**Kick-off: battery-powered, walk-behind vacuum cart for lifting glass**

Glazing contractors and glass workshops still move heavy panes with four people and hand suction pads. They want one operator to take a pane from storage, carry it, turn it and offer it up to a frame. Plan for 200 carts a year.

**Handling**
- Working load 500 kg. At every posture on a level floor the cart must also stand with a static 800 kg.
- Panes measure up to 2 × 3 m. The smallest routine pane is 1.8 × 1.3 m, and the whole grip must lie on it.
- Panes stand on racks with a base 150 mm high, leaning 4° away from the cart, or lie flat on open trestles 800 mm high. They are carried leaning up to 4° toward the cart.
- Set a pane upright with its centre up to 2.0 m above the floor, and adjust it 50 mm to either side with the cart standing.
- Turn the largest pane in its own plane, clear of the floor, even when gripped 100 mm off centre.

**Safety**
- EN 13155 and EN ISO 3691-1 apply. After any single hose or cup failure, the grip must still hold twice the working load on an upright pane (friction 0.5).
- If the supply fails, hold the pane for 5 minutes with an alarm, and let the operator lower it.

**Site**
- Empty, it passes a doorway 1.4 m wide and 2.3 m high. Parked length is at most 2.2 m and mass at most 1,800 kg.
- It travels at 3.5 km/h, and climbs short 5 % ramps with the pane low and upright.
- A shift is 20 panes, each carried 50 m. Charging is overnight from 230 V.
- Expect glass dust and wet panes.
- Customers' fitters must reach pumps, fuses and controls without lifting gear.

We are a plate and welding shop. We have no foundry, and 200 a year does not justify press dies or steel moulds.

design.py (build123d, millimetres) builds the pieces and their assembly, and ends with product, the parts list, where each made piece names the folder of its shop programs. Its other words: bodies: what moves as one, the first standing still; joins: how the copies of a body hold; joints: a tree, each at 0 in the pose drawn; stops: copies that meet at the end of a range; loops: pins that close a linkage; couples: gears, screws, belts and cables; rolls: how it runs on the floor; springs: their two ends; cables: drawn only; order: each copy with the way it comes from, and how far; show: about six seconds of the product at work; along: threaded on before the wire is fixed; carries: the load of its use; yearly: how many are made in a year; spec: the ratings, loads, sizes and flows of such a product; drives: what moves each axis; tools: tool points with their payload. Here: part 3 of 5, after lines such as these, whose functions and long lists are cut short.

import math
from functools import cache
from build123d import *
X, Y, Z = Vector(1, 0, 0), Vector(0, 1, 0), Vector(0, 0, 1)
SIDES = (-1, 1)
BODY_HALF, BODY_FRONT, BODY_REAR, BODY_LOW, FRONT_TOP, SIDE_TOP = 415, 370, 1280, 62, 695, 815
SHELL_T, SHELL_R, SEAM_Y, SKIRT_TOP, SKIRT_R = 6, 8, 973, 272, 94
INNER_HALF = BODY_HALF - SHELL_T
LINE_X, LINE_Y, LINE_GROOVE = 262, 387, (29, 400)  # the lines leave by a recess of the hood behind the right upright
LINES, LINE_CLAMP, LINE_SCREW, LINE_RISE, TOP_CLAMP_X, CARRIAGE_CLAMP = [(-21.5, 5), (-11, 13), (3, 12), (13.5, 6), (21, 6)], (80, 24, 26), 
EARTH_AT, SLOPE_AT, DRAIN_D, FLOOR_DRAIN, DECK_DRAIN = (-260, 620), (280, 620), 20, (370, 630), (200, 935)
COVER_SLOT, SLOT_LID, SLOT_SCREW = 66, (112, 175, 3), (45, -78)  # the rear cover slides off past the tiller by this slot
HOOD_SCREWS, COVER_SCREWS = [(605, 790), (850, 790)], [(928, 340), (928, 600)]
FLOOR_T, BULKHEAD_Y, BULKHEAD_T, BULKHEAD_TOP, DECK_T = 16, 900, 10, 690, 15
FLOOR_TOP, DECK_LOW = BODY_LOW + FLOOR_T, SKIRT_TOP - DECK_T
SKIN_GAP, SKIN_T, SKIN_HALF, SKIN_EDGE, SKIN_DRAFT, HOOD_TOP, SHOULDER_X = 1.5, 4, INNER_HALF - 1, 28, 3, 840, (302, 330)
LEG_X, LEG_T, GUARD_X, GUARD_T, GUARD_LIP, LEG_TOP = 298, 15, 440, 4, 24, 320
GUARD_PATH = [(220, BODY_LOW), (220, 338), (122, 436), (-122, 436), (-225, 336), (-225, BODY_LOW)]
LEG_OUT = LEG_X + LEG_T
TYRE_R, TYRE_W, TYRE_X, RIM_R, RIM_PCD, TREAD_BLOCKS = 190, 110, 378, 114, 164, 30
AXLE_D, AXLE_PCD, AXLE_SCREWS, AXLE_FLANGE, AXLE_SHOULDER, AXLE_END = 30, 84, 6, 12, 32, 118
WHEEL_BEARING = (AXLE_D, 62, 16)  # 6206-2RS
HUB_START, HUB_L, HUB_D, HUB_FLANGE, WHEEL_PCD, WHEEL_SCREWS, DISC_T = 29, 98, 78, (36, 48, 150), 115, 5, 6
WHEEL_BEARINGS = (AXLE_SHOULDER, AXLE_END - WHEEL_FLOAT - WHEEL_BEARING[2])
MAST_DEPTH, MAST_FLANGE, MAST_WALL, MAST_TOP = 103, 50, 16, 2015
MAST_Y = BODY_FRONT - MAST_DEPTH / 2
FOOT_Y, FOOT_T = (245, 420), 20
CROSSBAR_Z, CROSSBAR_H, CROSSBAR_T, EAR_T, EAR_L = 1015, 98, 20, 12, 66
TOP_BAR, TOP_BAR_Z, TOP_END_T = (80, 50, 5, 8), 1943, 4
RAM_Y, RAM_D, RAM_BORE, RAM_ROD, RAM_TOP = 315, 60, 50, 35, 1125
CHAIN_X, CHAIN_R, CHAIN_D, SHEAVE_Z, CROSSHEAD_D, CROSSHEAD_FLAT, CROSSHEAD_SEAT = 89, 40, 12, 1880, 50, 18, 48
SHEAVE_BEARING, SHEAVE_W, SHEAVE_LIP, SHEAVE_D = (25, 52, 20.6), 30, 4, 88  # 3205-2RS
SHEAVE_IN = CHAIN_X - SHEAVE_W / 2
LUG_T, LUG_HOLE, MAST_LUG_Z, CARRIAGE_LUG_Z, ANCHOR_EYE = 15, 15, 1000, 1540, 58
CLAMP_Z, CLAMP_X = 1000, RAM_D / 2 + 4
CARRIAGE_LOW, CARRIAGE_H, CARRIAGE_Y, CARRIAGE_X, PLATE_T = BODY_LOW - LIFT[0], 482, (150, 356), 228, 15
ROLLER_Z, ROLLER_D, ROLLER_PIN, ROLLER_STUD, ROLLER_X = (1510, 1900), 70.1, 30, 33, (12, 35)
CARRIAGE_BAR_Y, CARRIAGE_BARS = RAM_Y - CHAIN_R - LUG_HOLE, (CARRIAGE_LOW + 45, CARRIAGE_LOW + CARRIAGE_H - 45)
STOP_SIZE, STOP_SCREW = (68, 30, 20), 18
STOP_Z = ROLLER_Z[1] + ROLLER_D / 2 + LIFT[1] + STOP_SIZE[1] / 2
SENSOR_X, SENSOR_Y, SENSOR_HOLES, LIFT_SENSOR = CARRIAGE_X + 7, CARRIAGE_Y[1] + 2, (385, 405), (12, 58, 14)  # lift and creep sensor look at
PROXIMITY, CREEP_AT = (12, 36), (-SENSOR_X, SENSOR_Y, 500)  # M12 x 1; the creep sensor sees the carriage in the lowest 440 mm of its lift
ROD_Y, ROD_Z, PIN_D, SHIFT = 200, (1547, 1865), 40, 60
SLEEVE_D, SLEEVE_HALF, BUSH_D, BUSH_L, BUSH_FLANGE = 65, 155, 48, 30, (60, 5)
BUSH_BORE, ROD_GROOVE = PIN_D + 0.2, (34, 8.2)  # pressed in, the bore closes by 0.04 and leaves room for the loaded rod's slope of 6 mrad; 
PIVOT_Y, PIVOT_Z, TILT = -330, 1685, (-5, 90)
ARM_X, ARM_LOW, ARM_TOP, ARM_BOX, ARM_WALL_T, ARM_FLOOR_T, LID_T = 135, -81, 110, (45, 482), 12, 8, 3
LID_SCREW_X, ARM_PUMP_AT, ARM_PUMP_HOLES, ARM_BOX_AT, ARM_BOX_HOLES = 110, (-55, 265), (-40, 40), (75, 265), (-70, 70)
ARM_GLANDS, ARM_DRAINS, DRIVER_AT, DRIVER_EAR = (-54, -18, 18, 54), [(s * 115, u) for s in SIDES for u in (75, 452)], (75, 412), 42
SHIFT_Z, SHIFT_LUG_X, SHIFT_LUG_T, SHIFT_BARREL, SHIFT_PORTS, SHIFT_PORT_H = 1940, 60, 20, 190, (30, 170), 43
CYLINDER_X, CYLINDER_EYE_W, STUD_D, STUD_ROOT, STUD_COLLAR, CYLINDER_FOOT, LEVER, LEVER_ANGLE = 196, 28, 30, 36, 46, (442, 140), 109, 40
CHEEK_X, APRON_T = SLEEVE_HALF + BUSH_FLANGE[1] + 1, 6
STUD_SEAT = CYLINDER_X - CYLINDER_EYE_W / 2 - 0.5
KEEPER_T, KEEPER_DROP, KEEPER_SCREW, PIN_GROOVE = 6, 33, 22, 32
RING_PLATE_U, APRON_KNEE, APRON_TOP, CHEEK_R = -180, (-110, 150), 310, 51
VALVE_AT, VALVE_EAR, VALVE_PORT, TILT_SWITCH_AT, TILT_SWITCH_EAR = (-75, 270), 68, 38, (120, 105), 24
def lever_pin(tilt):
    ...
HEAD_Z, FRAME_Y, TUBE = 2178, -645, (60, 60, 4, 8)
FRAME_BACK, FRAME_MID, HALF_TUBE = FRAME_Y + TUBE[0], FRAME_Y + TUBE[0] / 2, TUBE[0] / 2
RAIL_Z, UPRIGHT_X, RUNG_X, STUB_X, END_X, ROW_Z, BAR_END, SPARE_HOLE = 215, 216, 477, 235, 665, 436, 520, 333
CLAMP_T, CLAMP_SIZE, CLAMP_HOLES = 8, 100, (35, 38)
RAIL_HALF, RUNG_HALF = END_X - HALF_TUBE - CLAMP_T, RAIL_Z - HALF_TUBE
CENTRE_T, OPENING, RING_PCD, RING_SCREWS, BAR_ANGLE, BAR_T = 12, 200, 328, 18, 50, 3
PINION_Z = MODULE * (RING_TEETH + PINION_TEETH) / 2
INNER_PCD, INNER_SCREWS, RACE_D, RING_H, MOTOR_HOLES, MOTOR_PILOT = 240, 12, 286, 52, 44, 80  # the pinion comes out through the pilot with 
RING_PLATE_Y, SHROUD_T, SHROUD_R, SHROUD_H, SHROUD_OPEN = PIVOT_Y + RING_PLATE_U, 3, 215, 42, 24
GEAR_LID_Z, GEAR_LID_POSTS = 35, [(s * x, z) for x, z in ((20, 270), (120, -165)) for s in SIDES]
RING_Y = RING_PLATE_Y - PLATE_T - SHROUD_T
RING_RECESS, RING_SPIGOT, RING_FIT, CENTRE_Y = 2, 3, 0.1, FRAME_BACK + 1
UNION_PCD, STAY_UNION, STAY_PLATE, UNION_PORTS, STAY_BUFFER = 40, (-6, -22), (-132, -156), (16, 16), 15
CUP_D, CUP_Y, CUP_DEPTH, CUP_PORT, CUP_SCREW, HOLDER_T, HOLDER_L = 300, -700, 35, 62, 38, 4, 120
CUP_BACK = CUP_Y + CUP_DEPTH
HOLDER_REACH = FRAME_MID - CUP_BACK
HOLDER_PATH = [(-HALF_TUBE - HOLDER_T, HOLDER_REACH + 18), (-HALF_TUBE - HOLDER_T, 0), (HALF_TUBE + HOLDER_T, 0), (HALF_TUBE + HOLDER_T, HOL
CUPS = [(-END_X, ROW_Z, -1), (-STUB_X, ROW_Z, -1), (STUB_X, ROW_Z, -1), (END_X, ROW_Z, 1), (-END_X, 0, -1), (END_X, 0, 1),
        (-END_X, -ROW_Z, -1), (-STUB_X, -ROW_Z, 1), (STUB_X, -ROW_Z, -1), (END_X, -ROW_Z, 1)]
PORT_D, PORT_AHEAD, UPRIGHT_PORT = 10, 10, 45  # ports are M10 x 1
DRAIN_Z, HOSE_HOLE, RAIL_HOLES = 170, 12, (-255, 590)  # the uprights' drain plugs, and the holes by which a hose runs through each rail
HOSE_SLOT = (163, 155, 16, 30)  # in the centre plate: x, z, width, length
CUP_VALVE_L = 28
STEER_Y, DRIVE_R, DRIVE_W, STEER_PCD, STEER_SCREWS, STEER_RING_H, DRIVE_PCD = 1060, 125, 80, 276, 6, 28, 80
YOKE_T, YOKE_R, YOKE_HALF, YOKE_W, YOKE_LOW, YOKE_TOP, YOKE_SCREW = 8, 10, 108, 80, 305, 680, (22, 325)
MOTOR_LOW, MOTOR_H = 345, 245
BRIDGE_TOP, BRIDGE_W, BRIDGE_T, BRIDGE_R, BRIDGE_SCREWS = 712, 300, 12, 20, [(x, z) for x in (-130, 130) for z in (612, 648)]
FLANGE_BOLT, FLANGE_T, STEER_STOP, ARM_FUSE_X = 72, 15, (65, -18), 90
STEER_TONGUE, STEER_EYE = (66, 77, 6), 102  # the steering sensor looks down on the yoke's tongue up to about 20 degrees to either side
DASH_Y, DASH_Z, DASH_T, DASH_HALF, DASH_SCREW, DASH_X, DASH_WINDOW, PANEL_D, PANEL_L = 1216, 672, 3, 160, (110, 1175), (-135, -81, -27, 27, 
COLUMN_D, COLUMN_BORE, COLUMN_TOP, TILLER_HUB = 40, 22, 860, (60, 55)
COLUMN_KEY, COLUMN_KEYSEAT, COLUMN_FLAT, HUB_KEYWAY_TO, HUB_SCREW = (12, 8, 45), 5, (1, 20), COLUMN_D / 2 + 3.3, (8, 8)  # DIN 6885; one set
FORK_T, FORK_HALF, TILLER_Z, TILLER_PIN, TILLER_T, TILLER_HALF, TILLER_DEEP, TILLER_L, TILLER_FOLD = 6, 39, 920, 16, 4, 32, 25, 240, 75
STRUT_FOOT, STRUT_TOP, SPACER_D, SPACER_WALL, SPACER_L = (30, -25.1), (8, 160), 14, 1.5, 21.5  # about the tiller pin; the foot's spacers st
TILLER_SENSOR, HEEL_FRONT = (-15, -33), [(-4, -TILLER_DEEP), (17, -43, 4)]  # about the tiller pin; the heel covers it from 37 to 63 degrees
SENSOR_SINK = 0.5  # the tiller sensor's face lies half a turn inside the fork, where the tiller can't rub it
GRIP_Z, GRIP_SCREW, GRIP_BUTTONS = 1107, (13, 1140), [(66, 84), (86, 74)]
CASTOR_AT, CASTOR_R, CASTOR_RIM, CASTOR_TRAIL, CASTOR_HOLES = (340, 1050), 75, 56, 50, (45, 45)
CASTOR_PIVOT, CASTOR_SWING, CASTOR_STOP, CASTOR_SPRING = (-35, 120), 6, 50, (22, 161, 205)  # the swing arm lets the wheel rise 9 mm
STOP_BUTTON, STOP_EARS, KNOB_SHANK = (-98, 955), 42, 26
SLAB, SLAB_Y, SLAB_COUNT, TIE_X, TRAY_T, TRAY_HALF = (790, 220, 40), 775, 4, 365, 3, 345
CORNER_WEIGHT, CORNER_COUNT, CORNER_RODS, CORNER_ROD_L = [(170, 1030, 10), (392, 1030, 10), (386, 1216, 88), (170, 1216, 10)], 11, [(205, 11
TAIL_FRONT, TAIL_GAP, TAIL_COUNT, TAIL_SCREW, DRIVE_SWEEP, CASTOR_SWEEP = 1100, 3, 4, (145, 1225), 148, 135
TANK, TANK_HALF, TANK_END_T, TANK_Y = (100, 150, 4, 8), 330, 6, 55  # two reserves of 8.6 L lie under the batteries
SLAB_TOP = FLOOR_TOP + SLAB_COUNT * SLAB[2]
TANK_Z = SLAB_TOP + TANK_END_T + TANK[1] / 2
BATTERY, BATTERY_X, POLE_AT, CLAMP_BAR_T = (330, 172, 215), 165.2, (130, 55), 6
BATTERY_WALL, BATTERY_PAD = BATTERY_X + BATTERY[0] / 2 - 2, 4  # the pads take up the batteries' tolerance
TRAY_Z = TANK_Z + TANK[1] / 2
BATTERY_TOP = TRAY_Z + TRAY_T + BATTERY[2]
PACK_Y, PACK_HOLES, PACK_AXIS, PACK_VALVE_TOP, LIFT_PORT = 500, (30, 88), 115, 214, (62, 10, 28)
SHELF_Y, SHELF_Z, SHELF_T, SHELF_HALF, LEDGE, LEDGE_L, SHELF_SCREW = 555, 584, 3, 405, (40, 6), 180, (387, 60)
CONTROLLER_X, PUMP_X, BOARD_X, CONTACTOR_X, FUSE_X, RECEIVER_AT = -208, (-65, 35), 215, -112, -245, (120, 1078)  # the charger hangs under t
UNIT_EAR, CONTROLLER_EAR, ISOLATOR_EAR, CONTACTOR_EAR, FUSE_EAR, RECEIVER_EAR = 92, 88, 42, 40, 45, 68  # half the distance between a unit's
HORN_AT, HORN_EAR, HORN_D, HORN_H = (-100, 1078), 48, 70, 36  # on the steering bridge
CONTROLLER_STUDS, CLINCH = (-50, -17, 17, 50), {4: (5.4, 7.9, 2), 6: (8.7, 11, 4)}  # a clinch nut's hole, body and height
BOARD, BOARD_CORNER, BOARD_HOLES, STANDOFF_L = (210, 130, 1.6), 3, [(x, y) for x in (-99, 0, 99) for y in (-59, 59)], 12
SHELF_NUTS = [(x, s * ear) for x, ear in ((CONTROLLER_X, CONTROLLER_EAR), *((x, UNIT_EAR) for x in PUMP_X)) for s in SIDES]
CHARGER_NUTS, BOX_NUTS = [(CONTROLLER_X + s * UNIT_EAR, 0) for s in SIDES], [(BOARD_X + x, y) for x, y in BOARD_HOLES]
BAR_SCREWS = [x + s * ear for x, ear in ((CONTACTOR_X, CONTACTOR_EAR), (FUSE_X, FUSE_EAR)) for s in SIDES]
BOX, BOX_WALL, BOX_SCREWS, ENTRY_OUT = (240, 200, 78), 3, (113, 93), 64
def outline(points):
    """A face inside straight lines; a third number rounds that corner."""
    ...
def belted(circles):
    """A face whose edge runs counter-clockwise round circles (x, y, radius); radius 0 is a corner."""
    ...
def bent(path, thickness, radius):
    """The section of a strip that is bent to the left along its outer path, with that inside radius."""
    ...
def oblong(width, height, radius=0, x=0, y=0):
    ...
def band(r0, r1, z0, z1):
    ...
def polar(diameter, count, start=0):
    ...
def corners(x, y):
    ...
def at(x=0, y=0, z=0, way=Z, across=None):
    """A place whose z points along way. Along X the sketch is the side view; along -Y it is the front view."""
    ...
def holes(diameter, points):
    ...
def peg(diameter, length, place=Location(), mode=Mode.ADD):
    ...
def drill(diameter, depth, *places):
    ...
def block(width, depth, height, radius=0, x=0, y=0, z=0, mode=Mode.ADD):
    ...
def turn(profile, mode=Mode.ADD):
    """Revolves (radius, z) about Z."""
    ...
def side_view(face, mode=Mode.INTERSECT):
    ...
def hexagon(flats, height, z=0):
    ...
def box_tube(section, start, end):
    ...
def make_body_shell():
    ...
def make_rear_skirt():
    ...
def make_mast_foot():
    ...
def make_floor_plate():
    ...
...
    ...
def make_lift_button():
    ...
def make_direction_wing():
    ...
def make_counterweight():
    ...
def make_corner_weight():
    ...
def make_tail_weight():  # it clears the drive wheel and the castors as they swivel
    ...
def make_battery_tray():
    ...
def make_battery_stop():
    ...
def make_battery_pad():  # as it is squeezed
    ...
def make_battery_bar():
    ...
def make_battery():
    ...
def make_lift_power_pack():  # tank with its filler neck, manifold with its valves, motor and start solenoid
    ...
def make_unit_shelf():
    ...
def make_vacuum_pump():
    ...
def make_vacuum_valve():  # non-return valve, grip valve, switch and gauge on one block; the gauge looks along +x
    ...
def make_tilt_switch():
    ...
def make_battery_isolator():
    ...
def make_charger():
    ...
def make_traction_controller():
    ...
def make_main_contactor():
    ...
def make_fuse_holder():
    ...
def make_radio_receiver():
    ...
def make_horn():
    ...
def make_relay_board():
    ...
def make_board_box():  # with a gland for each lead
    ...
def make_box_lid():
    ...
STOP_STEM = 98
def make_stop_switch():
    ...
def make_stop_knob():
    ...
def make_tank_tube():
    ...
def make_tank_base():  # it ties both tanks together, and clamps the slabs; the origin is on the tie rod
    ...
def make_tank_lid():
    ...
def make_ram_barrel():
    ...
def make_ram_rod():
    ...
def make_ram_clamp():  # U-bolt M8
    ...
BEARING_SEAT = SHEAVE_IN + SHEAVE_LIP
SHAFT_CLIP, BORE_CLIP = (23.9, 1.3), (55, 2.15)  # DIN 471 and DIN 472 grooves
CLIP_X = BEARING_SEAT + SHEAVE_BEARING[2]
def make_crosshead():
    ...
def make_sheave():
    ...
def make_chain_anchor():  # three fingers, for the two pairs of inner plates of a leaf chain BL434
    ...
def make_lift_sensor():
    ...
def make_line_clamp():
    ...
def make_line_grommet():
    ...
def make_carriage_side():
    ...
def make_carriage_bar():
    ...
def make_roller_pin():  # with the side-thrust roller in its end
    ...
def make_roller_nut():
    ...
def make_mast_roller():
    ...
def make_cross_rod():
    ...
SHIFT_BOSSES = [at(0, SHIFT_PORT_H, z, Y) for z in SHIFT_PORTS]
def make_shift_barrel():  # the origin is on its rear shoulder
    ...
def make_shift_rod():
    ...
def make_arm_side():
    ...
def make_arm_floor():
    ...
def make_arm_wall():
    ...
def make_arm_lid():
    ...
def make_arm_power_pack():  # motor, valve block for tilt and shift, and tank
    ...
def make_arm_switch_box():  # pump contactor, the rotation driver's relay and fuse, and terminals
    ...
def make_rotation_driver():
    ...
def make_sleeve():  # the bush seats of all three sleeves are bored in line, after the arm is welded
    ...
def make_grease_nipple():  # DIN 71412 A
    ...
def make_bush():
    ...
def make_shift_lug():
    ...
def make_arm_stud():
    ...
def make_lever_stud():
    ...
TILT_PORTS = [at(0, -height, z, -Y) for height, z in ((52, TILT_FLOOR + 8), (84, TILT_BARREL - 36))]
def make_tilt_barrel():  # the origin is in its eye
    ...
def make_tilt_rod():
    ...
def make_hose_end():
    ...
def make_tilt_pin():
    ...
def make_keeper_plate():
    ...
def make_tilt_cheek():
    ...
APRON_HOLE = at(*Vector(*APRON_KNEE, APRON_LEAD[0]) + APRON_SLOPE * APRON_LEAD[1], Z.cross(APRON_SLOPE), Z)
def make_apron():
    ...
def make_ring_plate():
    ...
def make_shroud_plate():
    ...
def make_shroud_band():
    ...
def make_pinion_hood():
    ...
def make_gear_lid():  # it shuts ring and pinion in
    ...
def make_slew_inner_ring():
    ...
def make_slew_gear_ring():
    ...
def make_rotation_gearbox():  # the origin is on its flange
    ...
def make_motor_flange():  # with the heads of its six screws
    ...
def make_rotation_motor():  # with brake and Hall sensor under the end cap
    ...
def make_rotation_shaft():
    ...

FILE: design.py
def make_drain_plug():  # DIN 908
    with BuildPart() as p:
        turn([(0, -8), (PORT_D / 2, -8), (PORT_D / 2, 0), (7, 0), (7, 3), (0, 3)])
        extrude(Pos(0, 0, 3) * outline(polar(5.8, 6)), -5, mode=Mode.SUBTRACT)
    return p.part


def make_frame_stub():
    with BuildPart() as p:
        box_tube(TUBE, RAIL_Z + HALF_TUBE, BAR_END)
        drill(10.5, TUBE[0], *[at(-HALF_TUBE, 0, z, X) for z in (SPARE_HOLE, ROW_Z)])
    return p.part


def make_end_bar():
    with BuildPart() as p:
        box_tube(TUBE, -BAR_END, BAR_END)
        drill(10.5, TUBE[0], *[at(-HALF_TUBE, 0, z, X) for z in (-ROW_Z, -SPARE_HOLE, 0, SPARE_HOLE, ROW_Z)])
    return p.part


def make_clamp_plate():
    with BuildPart() as p:
        block(CLAMP_SIZE - 4, CLAMP_SIZE, CLAMP_T, 6)
        holes(9, corners(*CLAMP_HOLES))
    return p.part


FIXTURE_HOLES = [q for pcd in (224, 260) for q in polar(pcd, 2, BAR_ANGLE)]  # they hold the frame for milling, and lie under the union bar


def make_centre_plate():
    x, z, cut = UPRIGHT_X - HALF_TUBE, RUNG_HALF, 12
    with BuildPart() as p:
        extrude(outline([(cut - x, -z), (x - cut, -z), (x, cut - z), (x, z - cut), (x - cut, z), (cut - x, z), (-x, z - cut), (-x, cut - z)]), CENTRE_T)
        peg(RACE_D, RING_SPIGOT, at(way=-Z))
        holes(OPENING, [(0, 0)])
        holes(17, polar(RING_PCD, RING_SCREWS, BAR_ANGLE))
        holes(6.6, FIXTURE_HOLES)
        with BuildSketch(), Locations(*corners(*HOSE_SLOT[:2])):
            SlotOverall(HOSE_SLOT[3], HOSE_SLOT[2], rotation=90)
        extrude(amount=CENTRE_T, mode=Mode.SUBTRACT)
    return p.part


def make_union_bar():
    with BuildPart() as p:
        extrude(belted([(-RING_PCD / 2, 0, 16), (25 - RING_PCD / 2, -21, 0), (RING_PCD / 2 - 25, -21, 0), (RING_PCD / 2, 0, 16), (RING_PCD / 2 - 25, 21, 0), (25 - RING_PCD / 2, 21, 0)]), BAR_T)
        peg(68, BAR_T)
        holes(17, [(s * RING_PCD / 2, 0) for s in SIDES])
        holes(5.5, polar(UNION_PCD, 4))
    return p.part


def make_tube_cap():
    inner = TUBE[0] - 2 * TUBE[2]
    with BuildPart() as p:
        block(TUBE[0], TUBE[1], 5, TUBE[3])
        block(inner, inner, 14, TUBE[3] - TUBE[2], z=-14)
        block(inner - 5, inner - 5, 14, 2, z=-14, mode=Mode.SUBTRACT)
    return p.part


def make_cup_holder():  # its ears are bent a little open, and are drawn as the bolt closes them on the tube
    half = HOLDER_L / 2
    with BuildPart() as p:
        extrude(bent(HOLDER_PATH, HOLDER_T, HOLDER_T), half, both=True)
        side_view(belted([(0, -half, 0), (24, -half, 0), (HOLDER_REACH, 0, 18), (24, half, 0), (0, half, 0)]))
        drill(10.5, 2 * (HALF_TUBE + HOLDER_T), at(-HALF_TUBE - HOLDER_T, HOLDER_REACH, 0, X))
        drill(11, HOLDER_T, *[at(0, 0, s * CUP_SCREW, Y) for s in SIDES])
    return p.part


def make_cup_disc():  # the origin is on its back; z runs toward the glass
    with BuildPart() as p:
        turn([(0, 0), (76, 0), (84, 9), (136, 11), (136, 16), (0, 16)])
        drill(10, 13, *[at(0, s * CUP_SCREW) for s in SIDES])
        holes(PORT_D, [(CUP_PORT, 0)])
    return p.part


def make_cup_pad():
    face, r = CUP_DEPTH - 8, CUP_D / 2
    ribs = [q for g in (112, 96, 80, 48, 30) for q in ((g + 1, face), (g, face - 1), (g - 1, face))]
    with BuildPart() as p:
        turn([(0, 16), (136, 16), (136, 9), (141, 9, 2), (143, 22), (r, CUP_DEPTH - 1), (r - 0.5, CUP_DEPTH), (r - 3, CUP_DEPTH), (r - 13, face + 1), (r - 16, face + 3), (r - 19, face), *ribs, (0, face)])
        with Locations((0, 0, face)), PolarLocations(70, 12):
            Box(96, 2, 1.6, mode=Mode.SUBTRACT)
        holes(24, [(CUP_PORT, 0)])
    return p.part


def make_cup_strainer():
    with BuildPart() as p:
        turn([(3, 16), (12, 16), (12, CUP_DEPTH - 8), (7, CUP_DEPTH - 8), (6, CUP_DEPTH - 11), (3, CUP_DEPTH - 11)])
    return p.part


FITTING_L, ELBOW_H, ELBOW_L, TEE_H = 18, 15, 20, 35


def make_straight_fitting():
    with BuildPart() as p:
        hexagon(13, 7)
        turn([(0, -6), (PORT_D / 2, -6), (PORT_D / 2, 0), (6, 0), (6, FITTING_L), (0, FITTING_L)])
        holes(5, [(0, 0)])
    return p.part


def make_elbow_fitting():  # its mouth looks along +x
    with BuildPart() as p:
        hexagon(13, 6)
        turn([(0, -6), (PORT_D / 2, -6), (PORT_D / 2, 0), (6.2, 0), (6.2, ELBOW_H + 7, 3), (0, ELBOW_H + 7)])
        peg(12, ELBOW_L, at(z=ELBOW_H, way=X))
        drill(5, ELBOW_H + 8, at(z=-6))
        drill(4.6, ELBOW_L, at(z=ELBOW_H, way=X))
    return p.part


def make_tee_fitting():  # one mouth looks along +x and one along +z
    with BuildPart() as p:
        hexagon(13, 6)
        turn([(0, -6), (PORT_D / 2, -6), (PORT_D / 2, 0), (6.2, 0), (6.2, TEE_H), (0, TEE_H)])
        peg(12, ELBOW_L, at(z=ELBOW_H, way=X))
        holes(5, [(0, 0)])
        drill(4.6, ELBOW_L, at(z=ELBOW_H, way=X))
    return p.part


def make_cup_valve():
    with BuildPart() as p:
        hexagon(16, CUP_VALVE_L)
        peg(PORT_D, 6, at(way=-Z))
        peg(7, 16, at(z=12, way=X))
        drill(5, CUP_VALVE_L + 6, at(z=-6))
        drill(PORT_D, 8, at(z=CUP_VALVE_L, way=-Z))
    return p.part


def make_valve_handle():
    with BuildPart() as p:
        extrude(Plane.YZ.offset(11) * belted([(0, 12, 6), (0, 32, 3)]), 8)
        drill(7, 16, at(z=12, way=X))
    return p.part


# ======== Standard parts ========

FLATS = {8: 13, 10: 16, 12: 18, 16: 24}
NUT_H = {8: 6.8, 10: 8.4, 12: 10.8, 16: 14.8}


@cache
def cap_screw(d, length):
    head = {4: 7, 5: 8.5, 6: 10, **FLATS}[d] / 2
    with BuildPart() as p:
        turn([(0, -length), (d / 2 - 0.5, -length), (d / 2, 0.5 - length), (d / 2, 0), (head, 0), (head, 0.9 * d), (head - 0.1 * d, d), (0, d)])
        extrude(Pos(0, 0, d) * outline(polar(0.95 * d, 6)), -0.55 * d, mode=Mode.SUBTRACT)
    return p.part


@cache
def button_screw(d, length):
    head, high = {4: 7.6, 5: 9.5}.get(d, 1.75 * d) / 2, 0.55 * d
    with BuildPart() as p:
        turn([(0, -length), (d / 2 - 0.5, -length), (d / 2, 0.5 - length), (d / 2, 0), (head, 0), (head, 0.15 * high), (0.8 * head, 0.6 * high), (0.42 * head, high), (0, high)])
        extrude(Pos(0, 0, high) * outline(polar(0.68 * d, 6)), -0.6 * high, mode=Mode.SUBTRACT)
    return p.part


@cache
def countersunk_screw(d, length):
    with BuildPart() as p:
        turn([(0, -length), (d / 2, -length), (d / 2, -0.62 * d), (1.12 * d, 0), (0, 0)])
        extrude(outline(polar(0.77 * d, 6)), -0.4 * d, mode=Mode.SUBTRACT)
    return p.part


@cache
def hex_bolt(d, length):
    with BuildPart() as p:
        hexagon(FLATS[d], {8: 5.3, 10: 6.4, 12: 7.5}[d])
        peg(d, length, at(way=-Z))
    return p.part


@cache
def threaded_rod(d, length):
    with BuildPart() as p:
        peg(d, length, at(way=-Z))
    return p.part


@cache
def nut(d, locking=False):
    with BuildPart() as p:
        hexagon(FLATS[d], NUT_H[d])
        if locking:
            peg(0.94 * FLATS[d], NUT_H[d] + 0.3 * d)
        holes(d, [(0, 0)])
    return p.part


@cache
def ring(bore, outer, thickness):
    with BuildPart() as p:
        turn(band(bore / 2, outer / 2, 0, thickness))
    return p.part


@cache
def circlip(bore, outer, thickness):
    with BuildPart() as p:
        turn(band(bore / 2, outer / 2, 0, thickness))
        block(outer / 2, bore / 6, thickness, x=outer / 2, mode=Mode.SUBTRACT)
    return p.part


@cache
def bearing_ring(size, inner):
    """One ring of a sealed ball bearing; the inner one carries the balls."""
    (bore, outer, width), gap = (size[0] / 2, size[1] / 2, size[2]), 0 if inner else 0.02
    race, back, edge = bore + 0.36 * (outer - bore) + gap, bore if inner else outer, 0.6 if inner else -0.6
    with BuildPart() as p:
        turn([(back, abs(edge)), (back + edge, 0), (race, 0), (race, width / 3 - gap), (race + 3, width / 3 - gap), (race + 3, 2 * width / 3 + gap), (race, 2 * width / 3 + gap), (race, width), (back + edge, width), (back, width - abs(edge))])
    return p.part


@cache
def parallel_key(width, height, length):
    with BuildPart() as p:
        extrude(Plane.YZ * oblong(width, length, width / 2 - 0.1), height)
    return p.part


@cache
def standoff(d, length, tail):
    with BuildPart() as p:
        hexagon(d + 3, length)
        peg(d, tail, at(way=-Z))
        drill(d, 2 * d, at(z=length, way=-Z))
    return p.part


@cache
def heat_insert(d, length):
    with BuildPart() as p:
        turn(band(d / 2, (d + 1) / 2, -length, 0))
    return p.part


@cache
def clinch_nut(d):
    shank, body, height = CLINCH[d]
    with BuildPart() as p:
        turn([(d / 2, -0.9), (shank / 2, -0.9), (shank / 2, 0), (body / 2, 0), (body / 2, height), (d / 2, height)])
    return p.part


@cache
def rivet_nut(flange):
    with BuildPart() as p:
        turn([(3, 0), (6.5, 0), (6.5, -flange), (4.5, -flange), (4.5, -14), (3, -14)])
    return p.part


# ======== Places ========

def flank(side, x, thickness, y=0, z=0):
    """For a plate drawn in side view, whose inner face is x from the middle."""
    return at(x if side > 0 else -x - thickness, y, z, X)


def outward(side, x, y, z):
    return at(side * x, y, z, side * X)


def axle(side, along=0):
    return outward(side, LEG_OUT + along, 0, TYRE_R)


def on_bulkhead(x, z, out=0):
    return at(x, BULKHEAD_Y + out, z, Y, -X)


def on_ring(y, way=-Y):
    return at(0, y, HEAD_Z, way)


def on_pivot(x, u, v):
    return Vector(x, PIVOT_Y + u, PIVOT_Z + v)


def tilt_cylinder(side):
    return at(*on_pivot(side * CYLINDER_X, *CYLINDER_FOOT), (on_pivot(0, *lever_pin(0)) - on_pivot(0, *CYLINDER_FOOT)).normalized(), -X)


def on_cup(x, z, side):
    return at(x, CUP_BACK, HEAD_Z + z, -Y, side * X)


def castor(side):
    return at(side * CASTOR_AT[0], CASTOR_AT[1], across=-X)


def on_tank(row, side, out=0):
    return outward(side, TANK_HALF + out, SLAB_Y + row * TANK_Y, TANK_Z)


def on_dash(k):
    return at(DASH_X[k], DASH_Y, DASH_Z, Y)


def on_cheek(side):
    return at(*on_pivot(side * CHEEK_X, *VALVE_AT), -side * X, Y)


PAIRS = corners(1, 1)

STRUT_ENDS = [Vector(0, STEER_Y + y, TILLER_Z + z) for y, z in (STRUT_FOOT, STRUT_TOP)]
STRUT = at(*STRUT_ENDS[0], (STRUT_ENDS[1] - STRUT_ENDS[0]).normalized())
STEER, DRIVE, GRIP = at(0, STEER_Y), at(0, STEER_Y, DRIVE_R, X), at(0, STEER_Y, GRIP_Z)
MOTOR = at(0, RING_PLATE_Y, HEAD_Z + PINION_Z, -Y, -Z)
UNION_BAR = on_ring(CENTRE_Y - CENTRE_T) * Rot(0, 0, BAR_ANGLE)
STOP, ARM_FUSE = (at(x, STOP_BUTTON[1], BRIDGE_TOP, across=Y) for x in (STOP_BUTTON[0], ARM_FUSE_X))
TILLER_PROBE = at(FORK_HALF - FORK_T + SENSOR_SINK, STEER_Y + TILLER_SENSOR[0], TILLER_Z + TILLER_SENSOR[1], X)
TILT_SWITCH = at(*on_pivot(TILT_SWITCH_AT[0], APRON_KNEE[0], TILT_SWITCH_AT[1]), -Y, Z)
STEER_PROBE, SLOPE_SWITCH = at(0, STEER_Y - STEER_EYE, YOKE_TOP + STEER_TONGUE[2] + 2), at(SLOPE_AT[0], BULKHEAD_Y, SLOPE_AT[1], Y, Z)
APRON_BUSH = at(0, PIVOT_Y, PIVOT_Z, X) * APRON_HOLE
CORNER_TOP, TAIL_LOW = SKIRT_TOP + CORNER_COUNT * SLAB[2], DECK_LOW - TAIL_COUNT * SLAB[2]
CUP_VALVES = [at(x + s * CUP_PORT, CUP_BACK, HEAD_Z + z, Y, s * X) for x, z, s in CUPS]
ANCHORS = [(s * CHAIN_X, y, z) for y, z in ((RAM_Y + CHAIN_R, MAST_LUG_Z), (RAM_Y - CHAIN_R, CARRIAGE_LUG_Z)) for s in SIDES]
SLEEVES = [at(0, PIVOT_Y, PIVOT_Z, X, Z), *(at(0, ROD_Y, z, X) for z in ROD_Z)]
STUD_ENDS = [outward(s, STUD_SEAT + CYLINDER_EYE_W + 1, PIVOT_Y + u, PIVOT_Z + v) for u, v in (CYLINDER_FOOT, lever_pin(0)) for s in SIDES]
ARM_BED = PIVOT_Z + ARM_LOW + ARM_FLOOR_T
SHIFT_FOOT, DRIVER = at(-CARRIAGE_X, ROD_Y, SHIFT_Z, X), at(DRIVER_AT[0], PIVOT_Y + DRIVER_AT[1], ARM_BED, across=Y)
HOSE_ENDS = [*(tilt_cylinder(s) * port for port in TILT_PORTS[::-1] for s in SIDES), *(SHIFT_FOOT * boss for boss in SHIFT_BOSSES)]
CLAMP_BOLTS = [(s, FRAME_MID + y, HEAD_Z + t * RAIL_Z + z) for s, t in PAIRS for y, z in corners(*CLAMP_HOLES)]
LINE_CLAMPS = [at(LINE_X, BODY_FRONT + CROSSBAR_T, CROSSBAR_Z, Y), at(TOP_CLAMP_X, BODY_FRONT + TOP_BAR[0], TOP_BAR_Z, Y), at(CARRIAGE_X + PLATE_T, *CARRIAGE_CLAMP, X, -Z)]
CUP_FITTINGS = {(x, z): at(x + s * CUP_PORT, CUP_BACK + CUP_VALVE_L, HEAD_Z + z, Y, Z if z < 0 else -Z) for x, z, s in CUPS}
FRAME_ELBOWS = [at(s * (UPRIGHT_X - HALF_TUBE), FRAME_MID - PORT_AHEAD, HEAD_Z + t * UPRIGHT_PORT, -s * X, t * Z) for s, t in PAIRS]
FRAME_GROMMETS = [*(at(s * RUNG_X + t * HALF_TUBE, FRAME_MID, HEAD_Z, t * X) for s, t in PAIRS), *(at(t * x, FRAME_BACK, HEAD_Z + t * RAIL_Z, Y) for t in SIDES for x in RAIL_HOLES)]
CONTROLLER, BOARD_BOX = (at(x, SHELF_Y, SHELF_Z, across=-X) for x in (CONTROLLER_X, BOARD_X))
CHARGER, RECEIVER = at(CONTROLLER_X, SHELF_Y, SHELF_Z - SHELF_T, -Z, Y), at(*RECEIVER_AT, BRIDGE_TOP, across=-X)
HORN = at(*HORN_AT, BRIDGE_TOP)
ISOLATOR, CONTACTOR, FUSE = (at(x, SLAB_Y, BATTERY_TOP + CLAMP_BAR_T, across=Y) for x in (0, CONTACTOR_X, FUSE_X))
HOOD_GAP, COVER_GAP = (round(0.65 + reach * math.tan(math.radians(SKIN_DRAFT)), 1) for reach in (HOOD_SCREWS[0][1] - FRONT_TOP, COVER_SCREWS[0][0] - BULKHEAD_Y))


def copies(piece, places):
    return [place * piece for place in places]


if __name__ == "__main__":
    assembly = Compound(children=[
        at(0, RAM_Y, BODY_LOW - FOOT_T) * make_mast_foot(),  # Mast foot-1
        at(z=BODY_LOW) * make_floor_plate(),  # Floor plate-1
        Location() * make_body_shell(),  # Body shell-1
        at(0, BULKHEAD_Y, 0, -Y) * make_bulkhead(),  # Bulkhead-1
        *copies(make_edge_trim(), [at(s * (INNER_HALF + BRIDGE_W / 2) / 2, BULKHEAD_Y - BULKHEAD_T / 2, BULKHEAD_TOP, X) for s in SIDES]),  # Edge trim
        at(0, STEER_Y, DECK_LOW) * make_rear_deck(),  # Rear deck-1
        Location() * make_rear_skirt(),  # Rear skirt-1
        *copies(make_shelf_ledge(), [at(s * INNER_HALF, SHELF_Y, SHELF_Z - SHELF_T, -s * Y, -s * X) for s in SIDES]),  # Shelf ledge
        *copies(make_mast_channel(), [at(s * LEG_X, MAST_Y, BODY_LOW, across=s * Y) for s in SIDES]),  # Mast channel
        *copies(make_leg_plate(), [flank(s, LEG_X, LEG_T) for s in SIDES]),  # Leg plate
        *copies(make_wheel_guard(), [flank(s, LEG_OUT, GUARD_X - GUARD_T - LEG_OUT) for s in SIDES]),  # Wheel guard
        *copies(make_guard_rim(), [flank(s, GUARD_X - GUARD_T, GUARD_T) for s in SIDES]),  # Guard rim
        *copies(make_leg_cover(), [at(s * LEG_OUT, (BODY_FRONT + GUARD_PATH[0][0]) / 2, 0, -s * Y, s * X) for s in SIDES]),  # Leg cover
        at(0, BODY_FRONT + CROSSBAR_T, CROSSBAR_Z, -Y) * make_mast_crossbar(),  # Mast crossbar-1
        *copies(make_crossbar_ear(), [flank(s, LEG_X, EAR_T, BODY_FRONT, CROSSBAR_Z) for s in SIDES]),  # Crossbar ear
        at(0, RAM_Y, CLAMP_Z - LUG_T / 2) * make_ram_saddle(),  # Ram saddle-1
        *copies(make_chain_lug(), [at(x, y, z, across=X if y < RAM_Y else -X) for x, y, z in ANCHORS]),  # Chain lug
        at(0, BODY_FRONT + TOP_BAR[0] / 2, TOP_BAR_Z, X) * make_top_bar(),  # Top bar-1
        *copies(make_top_bar_end(), [flank(s, LEG_X - TOP_END_T, TOP_END_T, BODY_FRONT + TOP_BAR[0] / 2, TOP_BAR_Z) for s in SIDES]),  # Top bar end
        *copies(make_mast_stop(), [at(s * (LEG_X - MAST_WALL), MAST_Y, STOP_Z, -s * X) for s in SIDES]),  # Mast stop
        *copies(cap_screw(10, 30), [outward(s, LEG_X, MAST_Y + t * STOP_SCREW, STOP_Z) for s, t in PAIRS]),  # Mast stop screw
        Location() * make_hood(),  # Hood-1
        Location() * make_rear_cover(),  # Rear cover-1
        *copies(heat_insert(4, 4), SLOT_SCREWS),  # Cover insert
        COVER_TOP * make_slot_lid(),  # Slot lid-1
        *copies(button_screw(4, 8), [place * Pos(0, 0, SLOT_LID[2]) for place in SLOT_SCREWS]),  # Slot lid screw
        *copies(make_seam_seal(), SEALS),  # Seam seal
        *copies(rivet_nut(HOOD_GAP), [outward(s, INNER_HALF, y, z) for s in SIDES for y, z in HOOD_SCREWS]),  # Hood nut
        *copies(rivet_nut(COVER_GAP), [outward(s, INNER_HALF, y, z) for s in SIDES for y, z in COVER_SCREWS]),  # Cover nut
        *copies(button_screw(6, 20), [outward(s, BODY_HALF, y, z) for s in SIDES for y, z in HOOD_SCREWS + COVER_SCREWS]),  # Cover screw

        *copies(make_stub_axle(), [axle(s) for s in SIDES]),  # Stub axle
        *copies(cap_screw(10, 25), [axle(s, AXLE_FLANGE) * Pos(q) for s in SIDES for q in polar(AXLE_PCD, AXLE_SCREWS)]),  # Axle screw
        *copies(bearing_ring(WHEEL_BEARING, True), [axle(s, d) for s in SIDES for d in WHEEL_BEARINGS]),  # Wheel bearing inner
        *copies(bearing_ring(WHEEL_BEARING, False), [axle(s, d) for s in SIDES for d in WHEEL_BEARINGS]),  # Wheel bearing outer
        *copies(make_wheel_hub(), [axle(s, HUB_START) for s in SIDES]),  # Wheel hub
        *copies(ring(13, 37, 3), [axle(s, AXLE_END) for s in SIDES]),  # Axle washer
        *copies(hex_bolt(12, 25), [axle(s, AXLE_END + 3) for s in SIDES]),  # Axle end bolt
        *copies(make_front_rim(), [axle(s, TYRE_X - LEG_OUT) for s in SIDES]),  # Front rim
        *copies(make_front_tyre(), [axle(s, TYRE_X - LEG_OUT) for s in SIDES]),  # Front tyre
        *copies(make_rim_bolt(), [axle(s, HUB_START + HUB_FLANGE[1] + DISC_T) * Pos(q) for s in SIDES for q in polar(RIM_PCD, WHEEL_SCREWS)]),  # Rim bolt
        *copies(hex_bolt(12, 20), [axle(s, HUB_START + HUB_FLANGE[1] + DISC_T) * Pos(q) for s in SIDES for q in polar(WHEEL_PCD, WHEEL_SCREWS)]),  # Wheel bolt

        STEER * Pos(0, 0, SKIRT_TOP) * make_steering_ring(),  # Steering ring-1
        *copies(cap_screw(10, 40), [STEER * Pos(x, y, SKIRT_TOP + STEER_RING_H) for x, y in polar(STEER_PCD, STEER_SCREWS)]),  # Steering ring screw
        STEER * make_drive_gearbox(),  # Drive gearbox-1
        STEER * Pos(0, 0, MOTOR_LOW) * make_traction_motor(),  # Traction motor-1
        STEER * Pos(0, 0, MOTOR_LOW + MOTOR_H) * make_motor_brake(),  # Motor brake-1
        DRIVE * make_drive_shaft(),  # Drive shaft-1
        DRIVE * make_drive_wheel(),  # Drive wheel-1
        *copies(cap_screw(10, 25), [DRIVE * Pos(x, y, -15) for x, y in polar(DRIVE_PCD, 5)]),  # Drive wheel screw
        *copies(make_castor_plate(), [castor(s) for s in SIDES]),  # Castor plate
        *copies(make_castor_fork(), [castor(s) for s in SIDES]),  # Castor fork
        *copies(make_castor_arm(), [castor(s) for s in SIDES]),  # Castor arm
        *copies(ring(24.8, 32, CASTOR_SPRING[2] - CASTOR_SPRING[1]), [castor(s) * Pos(0, *CASTOR_SPRING[:2]) for s in SIDES]),  # Castor spring
        *copies(make_castor_wheel(), [castor(s) * at(0, CASTOR_TRAIL, CASTOR_R, X) for s in SIDES]),  # Castor wheel
        *copies(make_castor_hub(), [castor(s) * at(0, CASTOR_TRAIL, CASTOR_R, X) for s in SIDES]),  # Castor hub
        *copies(make_castor_axle(), [castor(s) * at(0, CASTOR_TRAIL, CASTOR_R, X) for s in SIDES]),  # Castor axle
        *copies(cap_screw(10, 20), [castor(s) * at(x, y, DECK_LOW - 8, -Z) for s in SIDES for x, y in corners(*CASTOR_HOLES)]),  # Castor screw
        at(0, STEER_Y, 0, -Y) * make_steering_yoke(),  # Steering yoke-1
        STEER * Pos(0, 0, YOKE_TOP) * make_steering_finger(),  # Steering finger-1
        STEER * Pos(0, 0, YOKE_TOP) * make_steering_tongue(),  # Steering tongue-1
        STEER * Pos(0, 0, YOKE_TOP) * make_steering_column(),  # Steering column-1
        *copies(cap_screw(10, 25), [outward(s, YOKE_HALF, STEER_Y + t * YOKE_SCREW[0], YOKE_SCREW[1]) for s, t in PAIRS]),  # Yoke screw
        at(way=X) * make_steering_bridge(),  # Steering bridge-1
        *copies(ring(10.5, 20, 2), [on_bulkhead(x, z, BRIDGE_T) for x, z in BRIDGE_SCREWS]),  # Bridge washer
        *copies(cap_screw(10, 25), [on_bulkhead(x, z, BRIDGE_T + 2) for x, z in BRIDGE_SCREWS]),  # Bridge screw
        *copies(cap_screw(10, 12), [at(s * STEER_STOP[0], STEER_Y + STEER_STOP[1], BRIDGE_TOP - BRIDGE_T, -Z) for s in SIDES]),  # Steering stop
        STEER * Pos(0, 0, BRIDGE_TOP) * make_flange_bearing(),  # Flange bearing-1
        *copies(ring(13, 24, 2.5), [at(0, STEER_Y + s * FLANGE_BOLT, BRIDGE_TOP + FLANGE_T) for s in SIDES]),  # Flange bearing washer
        *copies(cap_screw(12, 30), [at(0, STEER_Y + s * FLANGE_BOLT, BRIDGE_TOP + FLANGE_T + 2.5) for s in SIDES]),  # Flange bearing screw
        at(way=X) * make_dash_plate(),  # Dash plate-1
        *copies(cap_screw(6, 12), [at(s * DASH_SCREW[0], DASH_SCREW[1], BRIDGE_TOP + DASH_T) for s in SIDES]),  # Dash screw
        on_dash(0) * make_charge_inlet(),  # Charge inlet-1
        on_dash(1) * make_key_switch(),  # Key switch-1
        on_dash(2) * make_battery_gauge(),  # Battery gauge-1
        on_dash(3) * make_grip_lamp(),  # Grip lamp-1
        on_dash(4) * make_alarm_sounder(),  # Alarm sounder-1
        on_dash(5) * make_lowering_knob(),  # Lowering knob-1
        *copies(make_inlet_nut(), [on_dash(k) * Pos(0, 0, -DASH_T - 6) for k in range(len(DASH_X))]),  # Inlet nut
        STEER * Pos(0, 0, COLUMN_TOP - TILLER_HUB[1]) * make_tiller_hub(),  # Tiller hub-1
        at(KEYSEAT_X, STEER_Y, HUB_MIDDLE) * parallel_key(*COLUMN_KEY),  # Column key-1
        *copies(threaded_rod(*HUB_SCREW), [STEER * at(*way * (seat + HUB_SCREW[1]) + Z * HUB_MIDDLE, way) for way, seat in ((X, KEYSEAT_X + COLUMN_KEY[1]), (Y, FLAT_Y))]),  # Hub set screw
        at(0, STEER_Y, COLUMN_TOP, -Y) * make_tiller_fork(),  # Tiller fork-1
        *copies(make_lead_bush(), [at(0, STEER_Y, YOKE_TOP - YOKE_T, -Z), at(0, STEER_Y, COLUMN_TOP + FORK_T), APRON_BUSH]),  # Lead bush
        TILLER_PROBE * make_proximity_sensor(),  # Tiller sensor-1
        at(0, STEER_Y, TILLER_Z, X) * make_tiller_pin(),  # Tiller pin-1
        *copies(circlip(TILLER_CLIP[0], 21, 1), [outward(s, FORK_HALF + 0.15, STEER_Y, TILLER_Z) for s in SIDES]),  # Tiller circlip
        at(0, STEER_Y, TILLER_Z) * make_tiller_arm(),  # Tiller arm-1
        STRUT * make_strut_rod(),  # Gas spring rod-1
        STRUT * make_strut_tube(),  # Gas spring tube-1
        *copies(make_strut_spacer(), [at(s * x, end.Y, end.Z, -s * X) for end, x in zip(STRUT_ENDS, (FORK_HALF - FORK_T, TILLER_HALF - TILLER_T)) for s in SIDES]),  # Strut spacer
        at(*STRUT_ENDS[0] + X * FORK_HALF, X) * hex_bolt(10, 90),  # Fork bolt-1
        at(*STRUT_ENDS[1] + X * TILLER_HALF, X) * hex_bolt(10, 80),  # Tiller bolt-1
        *copies(nut(10, True), [at(*end - X * x, -X) for end, x in zip(STRUT_ENDS, (FORK_HALF, TILLER_HALF))]),  # Strut nut
        GRIP * make_tiller_head(),  # Tiller head-1
        *copies(make_tiller_grip(), [GRIP * at(across=s * X) for s in SIDES]),  # Tiller grip
        *copies(make_direction_wing(), [GRIP * at(across=s * X) for s in SIDES]),  # Direction wing
        *copies(make_lift_button(), [GRIP * at(s * x, -14, z, -Y) * Rot(0, 0, -30 * s) for s in SIDES for x, z in GRIP_BUTTONS]),  # Lift button
        GRIP * make_belly_button(),  # Belly button-1
        GRIP * make_horn_button(),  # Horn button-1
        *copies(cap_screw(6, 10), [at(s * GRIP_SCREW[0], STEER_Y - TILLER_DEEP + TILLER_T, GRIP_SCREW[1], Y) for s in SIDES]),  # Tiller head screw

        *copies(make_counterweight(), [at(0, SLAB_Y, FLOOR_TOP + k * SLAB[2]) for k in range(SLAB_COUNT)]),  # Counterweight
        *copies(make_corner_weight(), [at(0, 0, SKIRT_TOP + (k + (s < 0)) * SLAB[2], s * Z, s * X) for s in SIDES for k in range(CORNER_COUNT)]),  # Corner weight
        *copies(threaded_rod(16, CORNER_ROD_L), [at(s * x, y, DECK_LOW + CORNER_ROD_L) for s in SIDES for x, y in CORNER_RODS]),  # Corner rod
        *copies(nut(16, True), [at(s * x, y, CORNER_TOP) for s in SIDES for x, y in CORNER_RODS]),  # Corner nut
        *copies(make_tail_weight(), [at(z=DECK_LOW - (k + 1) * SLAB[2]) for k in range(TAIL_COUNT)]),  # Tail weight
        *copies(cap_screw(16, 180), [at(s * TAIL_SCREW[0], TAIL_SCREW[1], TAIL_LOW, -Z) for s in SIDES]),  # Tail screw
        *copies(threaded_rod(16, 590), [at(s * TIE_X, SLAB_Y, BODY_LOW + 590) for s in SIDES]),  # Tie rod
        at(0, SLAB_Y, TRAY_Z, X) * make_battery_tray(),  # Battery tray-1
        *copies(make_battery_stop(), [flank(s, BATTERY_WALL + BATTERY_PAD, CLAMP_BAR_T, SLAB_Y, TRAY_Z + TRAY_T) for s in SIDES]),  # Battery stop
        *copies(make_battery_pad(), [flank(s, BATTERY_WALL, BATTERY_PAD, SLAB_Y, TRAY_Z + TRAY_T) for s in SIDES]),  # Battery pad
        *copies(nut(16, True), [at(s * TIE_X, SLAB_Y, z) for z in (SLAB_TOP + TANK_END_T, BATTERY_TOP + CLAMP_BAR_T) for s in SIDES]),  # Tie nut
        *copies(make_battery(), [at(s * BATTERY_X, SLAB_Y, TRAY_Z + TRAY_T) for s in SIDES]),  # Battery
        at(0, SLAB_Y, BATTERY_TOP) * make_battery_bar(),  # Battery bar-1
        ISOLATOR * make_battery_isolator(),  # Battery isolator-1
        *copies(cap_screw(6, 8), [ISOLATOR * Pos(0, s * ISOLATOR_EAR, 4) for s in SIDES]),  # Isolator screw
        at(0, PACK_Y, FLOOR_TOP) * make_lift_power_pack(),  # Lift power pack-1
        *copies(cap_screw(10, 20), [at(x, PACK_Y + y, FLOOR_TOP + 6) for x, y in corners(*PACK_HOLES)]),  # Power pack screw
        at(0, SHELF_Y, SHELF_Z, X) * make_unit_shelf(),  # Unit shelf-1
        *copies(cap_screw(6, 10), [at(x, SHELF_Y + y, SHELF_Z) for x, y in corners(*SHELF_SCREW)]),  # Shelf screw
        *copies(make_vacuum_pump(), [at(x, SHELF_Y, SHELF_Z) for x in PUMP_X]),  # Vacuum pump
        CHARGER * make_charger(),  # Charger-1
        CONTROLLER * make_traction_controller(),  # Traction controller-1
        *copies(clinch_nut(6), [*(at(x, SHELF_Y + y, SHELF_Z - SHELF_T, -Z) for x, y in SHELF_NUTS), *(at(x, SHELF_Y + y, SHELF_Z) for x, y in CHARGER_NUTS)]),  # Shelf nut
        *copies(cap_screw(6, 12), [*(at(x, SHELF_Y + y, SHELF_Z + 4) for x, y in SHELF_NUTS), *(CHARGER * Pos(0, s * UNIT_EAR, 4) for s in SIDES)]),  # Shelf unit screw
        *copies(clinch_nut(4), [at(x, SHELF_Y + y, SHELF_Z - SHELF_T, -Z) for x, y in BOX_NUTS]),  # Box nut
        CONTACTOR * make_main_contactor(),  # Main contactor-1
        FUSE * make_fuse_holder(),  # Fuse holder-1
        *copies(cap_screw(6, 8), [at(x, SLAB_Y, BATTERY_TOP + CLAMP_BAR_T + 4) for x in BAR_SCREWS]),  # Bar unit screw
        RECEIVER * make_radio_receiver(),  # Radio receiver-1
        *copies(cap_screw(6, 12), [RECEIVER * Pos(0, s * RECEIVER_EAR, 4) for s in SIDES]),  # Receiver screw
        HORN * make_horn(),  # Horn-1
        *copies(cap_screw(6, 12), [HORN * Pos(0, s * HORN_EAR, 4) for s in SIDES]),  # Horn screw
        on_bulkhead(*EARTH_AT) * make_earth_lug(),  # Earth lug-1
        on_bulkhead(*EARTH_AT, 1) * cap_screw(6, 12),  # Earth screw-1
        SLOPE_SWITCH * make_tilt_switch(),  # Slope switch-1
        *copies(cap_screw(6, 12), [SLOPE_SWITCH * Pos(0, s * TILT_SWITCH_EAR, 4) for s in SIDES]),  # Slope switch screw
        BOARD_BOX * make_board_box(),  # Board box-1
        *copies(standoff(4, STANDOFF_L, 10), [BOARD_BOX * Pos(x, y, BOX_WALL) for x, y in BOARD_HOLES]),  # Board standoff
        BOARD_BOX * Pos(0, 0, BOX_WALL + STANDOFF_L) * make_relay_board(),  # Relay board-1
        *copies(cap_screw(4, 8), [BOARD_BOX * Pos(x, y, BOX_WALL + STANDOFF_L + BOARD[2]) for x, y in BOARD_HOLES]),  # Board screw
        BOARD_BOX * Pos(0, 0, BOX[2]) * make_box_lid(),  # Box lid-1
        *copies(cap_screw(4, 12), [BOARD_BOX * Pos(x, y, BOX[2] + 4) for x, y in corners(*BOX_SCREWS)]),  # Box screw
        STOP * make_stop_switch(),  # Stop switch-1
        STOP * Pos(0, 0, STOP_STEM) * make_stop_knob(),  # Stop knob-1
        *copies(cap_screw(6, 12), [STOP * Pos(0, s * STOP_EARS, 4) for s in SIDES]),  # Stop switch screw
        ARM_FUSE * make_fuse_holder(),  # Arm fuse holder-1
        *copies(cap_screw(6, 12), [ARM_FUSE * Pos(0, s * FUSE_EAR, 4) for s in SIDES]),  # Arm fuse screw
        *copies(make_tank_base(), [at(s * TIE_X, SLAB_Y, SLAB_TOP, across=s * X) for s in SIDES]),  # Tank base
        *copies(make_tank_tube(), [at(0, SLAB_Y + row * TANK_Y, TANK_Z, X) for row in SIDES]),  # Tank tube
        *copies(make_tank_lid(), [on_tank(row, s) for row, s in PAIRS]),  # Tank lid
        *copies(make_straight_fitting(), [on_tank(row, s, TANK_END_T) for row, s in PAIRS]),  # Tank fitting

        at(0, RAM_Y, BODY_LOW) * make_ram_barrel(),  # Ram barrel-1
        at(0, RAM_Y, BODY_LOW) * make_ram_rod(),  # Ram rod-1
        at(0, RAM_Y, BODY_LOW - FOOT_T + 0.06, -Z) * countersunk_screw(12, 35),  # Ram screw-1
        at(0, RAM_Y, CLAMP_Z) * make_ram_clamp(),  # Ram clamp-1
        *copies(nut(8, True), [at(s * CLAMP_X, BODY_FRONT + CROSSBAR_T, CLAMP_Z, Y) for s in SIDES]),  # Ram clamp nut
        at(0, RAM_Y, SHEAVE_Z, X) * make_crosshead(),  # Crosshead-1
        *copies(make_sheave(), [outward(s, SHEAVE_IN, RAM_Y, SHEAVE_Z) for s in SIDES]),  # Sheave
        *copies(bearing_ring(SHEAVE_BEARING, True), [outward(s, BEARING_SEAT, RAM_Y, SHEAVE_Z) for s in SIDES]),  # Sheave bearing inner
        *copies(bearing_ring(SHEAVE_BEARING, False), [outward(s, BEARING_SEAT, RAM_Y, SHEAVE_Z) for s in SIDES]),  # Sheave bearing outer
        *copies(circlip(SHAFT_CLIP[0], 31, 1.2), [outward(s, CLIP_X + 0.05, RAM_Y, SHEAVE_Z) for s in SIDES]),  # Crosshead circlip
        *copies(circlip(46, BORE_CLIP[0], 2), [outward(s, CLIP_X + 0.05, RAM_Y, SHEAVE_Z) for s in SIDES]),  # Sheave circlip
        *copies(make_chain_anchor(), [at(*q) for q in ANCHORS]),  # Chain anchor
        *copies(nut(12), [at(x, y, z + LUG_T) for x, y, z in ANCHORS]),  # Anchor jam nut
        *copies(nut(12, True), [at(*q, -Z) for q in ANCHORS]),  # Anchor nut
        at(SENSOR_X, 0, TOP_BAR_Z + TOP_BAR[1] / 2) * make_lift_sensor(),  # Lift sensor-1
        *copies(cap_screw(5, 20), [at(SENSOR_X, y, TOP_BAR_Z + TOP_BAR[1] / 2 + LIFT_SENSOR[2]) for y in SENSOR_HOLES]),  # Sensor screw
        at(*CREEP_AT, Y) * make_proximity_sensor(),  # Creep sensor-1
        STEER_PROBE * make_proximity_sensor(),  # Steering sensor-1
        *copies(make_sensor_nut(), [TILLER_PROBE * Pos(0, 0, FORK_T - SENSOR_SINK), at(CREEP_AT[0], BODY_FRONT + SHELL_T, CREEP_AT[2], Y), at(0, STEER_Y - STEER_EYE, BRIDGE_TOP)]),  # Sensor nut
        at(LINE_X, LINE_Y, FRONT_TOP + 5) * make_line_grommet(),  # Line grommet-1
        *copies(make_line_clamp(), LINE_CLAMPS),  # Line clamp

        *copies(cap_screw(5, 35), [place * Pos(s * LINE_SCREW, 0, LINE_CLAMP[2]) for place in LINE_CLAMPS for s in SIDES]),  # Line clamp screw

        *copies(make_carriage_side(), [flank(s, CARRIAGE_X, PLATE_T, 0, CARRIAGE_LOW) for s in SIDES]),  # Carriage side
        *copies(make_carriage_bar(), [at(0, CARRIAGE_BAR_Y, z, -Y) for z in CARRIAGE_BARS]),  # Carriage bar
        *copies(make_roller_pin(), [outward(s, CARRIAGE_X + PLATE_T, MAST_Y, z) for s in SIDES for z in ROLLER_Z]),  # Roller pin
        *copies(make_mast_roller(), [outward(s, CARRIAGE_X + PLATE_T, MAST_Y, z) for s in SIDES for z in ROLLER_Z]),  # Mast roller
        *copies(make_roller_nut(), [at(s * CARRIAGE_X, MAST_Y, z, -s * X) for s in SIDES for z in ROLLER_Z]),  # Roller nut
        *copies(make_cross_rod(), [at(0, ROD_Y, z, X) for z in ROD_Z]),  # Cross rod
        *copies(threaded_rod(8, 30), [at(s * (CARRIAGE_X + PLATE_T / 2), ROD_Y - ROD_GROOVE[0] / 2 - 30, z, -Y) for s in SIDES for z in ROD_Z]),  # Rod set screw
        SHIFT_FOOT * make_shift_barrel(),  # Shift barrel-1
        SHIFT_FOOT * make_shift_rod(),  # Shift rod-1
        *copies(nut(16, True), [outward(-1, CARRIAGE_X + PLATE_T, ROD_Y, SHIFT_Z), outward(1, SHIFT_LUG_X + SHIFT_LUG_T, ROD_Y, SHIFT_Z)]),  # Shift nut

        *copies(make_arm_side(), [flank(s, ARM_X, PLATE_T, PIVOT_Y, PIVOT_Z) for s in SIDES]),  # Arm side
        at(0, PIVOT_Y, PIVOT_Z + ARM_LOW) * make_arm_floor(),  # Arm floor-1
        *copies(make_arm_wall(), [at(0, PIVOT_Y + u, ARM_BED, -Y) for u in (ARM_BOX[0] + ARM_WALL_T, ARM_BOX[1])]),  # Arm wall
        *copies(make_sleeve(), SLEEVES),  # Sleeve
        *copies(make_grease_nipple(), [place * at(-SLEEVE_D / 2, way=-X) for place in SLEEVES]),  # Grease nipple
        *copies(make_bush(), [place * at(z=s * SLEEVE_HALF, way=s * Z) for place in SLEEVES for s in SIDES]),  # Bush
        at(SHIFT_LUG_X, ROD_Y, ROD_Z[1], X) * make_shift_lug(),  # Shift lug-1
        *copies(make_arm_stud(), [at(*on_pivot(s * (ARM_X + PLATE_T), *CYLINDER_FOOT), s * X) for s in SIDES]),  # Arm stud
        at(ARM_PUMP_AT[0], PIVOT_Y + ARM_PUMP_AT[1], ARM_BED) * make_arm_power_pack(),  # Arm power pack-1
        at(ARM_BOX_AT[0], PIVOT_Y + ARM_BOX_AT[1], ARM_BED) * make_arm_switch_box(),  # Arm switch box-1
        *copies(cap_screw(8, 20), [at(*on_pivot(x, u + du, ARM_LOW), -Z) for (x, u), pair in ((ARM_PUMP_AT, ARM_PUMP_HOLES), (ARM_BOX_AT, ARM_BOX_HOLES)) for du in pair]),  # Arm unit screw
        DRIVER * make_rotation_driver(),  # Rotation driver-1
        *copies(cap_screw(6, 12), [DRIVER * Pos(0, s * DRIVER_EAR, 4) for s in SIDES]),  # Driver screw
        at(0, PIVOT_Y, PIVOT_Z + ARM_TOP - LID_T) * make_arm_lid(),  # Arm lid-1
        *copies(button_screw(6, 12), [at(*on_pivot(s * LID_SCREW_X, u, ARM_TOP)) for s in SIDES for u in (ARM_BOX[0] + ARM_WALL_T / 2, ARM_BOX[1] - ARM_WALL_T / 2)]),  # Lid screw
        *copies(make_tilt_barrel(), [tilt_cylinder(s) for s in SIDES]),  # Tilt barrel
        *copies(make_tilt_rod(), [tilt_cylinder(s) for s in SIDES]),  # Tilt rod
        *copies(make_hose_end(), HOSE_ENDS),  # Hose end
        *copies(ring(11, 34, 3), STUD_ENDS),  # Stud washer
        *copies(hex_bolt(10, 20), [place * Pos(0, 0, 3) for place in STUD_ENDS]),  # Stud bolt

        *copies(make_tilt_cheek(), [flank(s, CHEEK_X, PLATE_T, PIVOT_Y, PIVOT_Z) for s in SIDES]),  # Tilt cheek
        at(0, PIVOT_Y, PIVOT_Z, X) * make_apron(),  # Apron-1
        on_ring(RING_PLATE_Y) * make_ring_plate(),  # Ring plate-1
        *copies(make_lever_stud(), [at(*on_pivot(s * (CHEEK_X + PLATE_T), *lever_pin(0)), s * X) for s in SIDES]),  # Lever stud
        at(0, PIVOT_Y, PIVOT_Z, X) * make_tilt_pin(),  # Tilt pin-1
        at(CHEEK_X + PLATE_T, PIVOT_Y, PIVOT_Z, X) * make_keeper_plate(),  # Keeper plate-1
        *copies(cap_screw(8, 20), [at(*on_pivot(CHEEK_X + PLATE_T + KEEPER_T, s * KEEPER_SCREW, -KEEPER_DROP), X) for s in SIDES]),  # Keeper screw
        *copies(make_vacuum_valve(), [on_cheek(s) for s in SIDES]),  # Vacuum valve
        *copies(cap_screw(6, 16), [on_cheek(s) * Pos(0, t * VALVE_EAR, 4) for s, t in PAIRS]),  # Valve screw
        TILT_SWITCH * make_tilt_switch(),  # Tilt switch-1
        *copies(cap_screw(6, 10), [TILT_SWITCH * Pos(0, s * TILT_SWITCH_EAR, 4) for s in SIDES]),  # Tilt switch screw
        on_ring(RING_PLATE_Y - PLATE_T) * make_shroud_plate(),  # Shroud plate-1
        on_ring(RING_Y) * Rot(0, 0, 90 + SHROUD_OPEN) * make_shroud_band(),  # Shroud band-1
        on_ring(RING_Y) * make_pinion_hood(),  # Pinion hood-1
        on_ring(RING_Y) * make_slew_inner_ring(),  # Slew inner ring-1
        on_ring(RING_Y) * make_slew_gear_ring(),  # Slew gear ring-1
        *copies(cap_screw(12, 40), [on_ring(RING_PLATE_Y, Y) * Pos(q) for q in polar(INNER_PCD, INNER_SCREWS, 15)]),  # Inner ring screw
        *copies(standoff(5, GEAR_LID_Z, 10), [on_ring(RING_Y) * Pos(q) for q in GEAR_LID_POSTS]),  # Gear lid post
        on_ring(RING_Y - GEAR_LID_Z) * make_gear_lid(),  # Gear lid-1
        *copies(button_screw(5, 10), [on_ring(RING_Y - GEAR_LID_Z - SHROUD_T) * Pos(q) for q in GEAR_LID_POSTS]),  # Gear lid screw
        MOTOR * make_rotation_gearbox(),  # Rotation gearbox-1
        MOTOR * make_motor_flange(),  # Motor flange-1
        MOTOR * make_rotation_motor(),  # Rotation motor-1
        MOTOR * make_rotation_shaft(),  # Rotation shaft-1
        *copies(cap_screw(8, 20), [MOTOR * at(x, y, -10, -Z) for x, y in corners(MOTOR_HOLES, MOTOR_HOLES)]),  # Gearbox screw
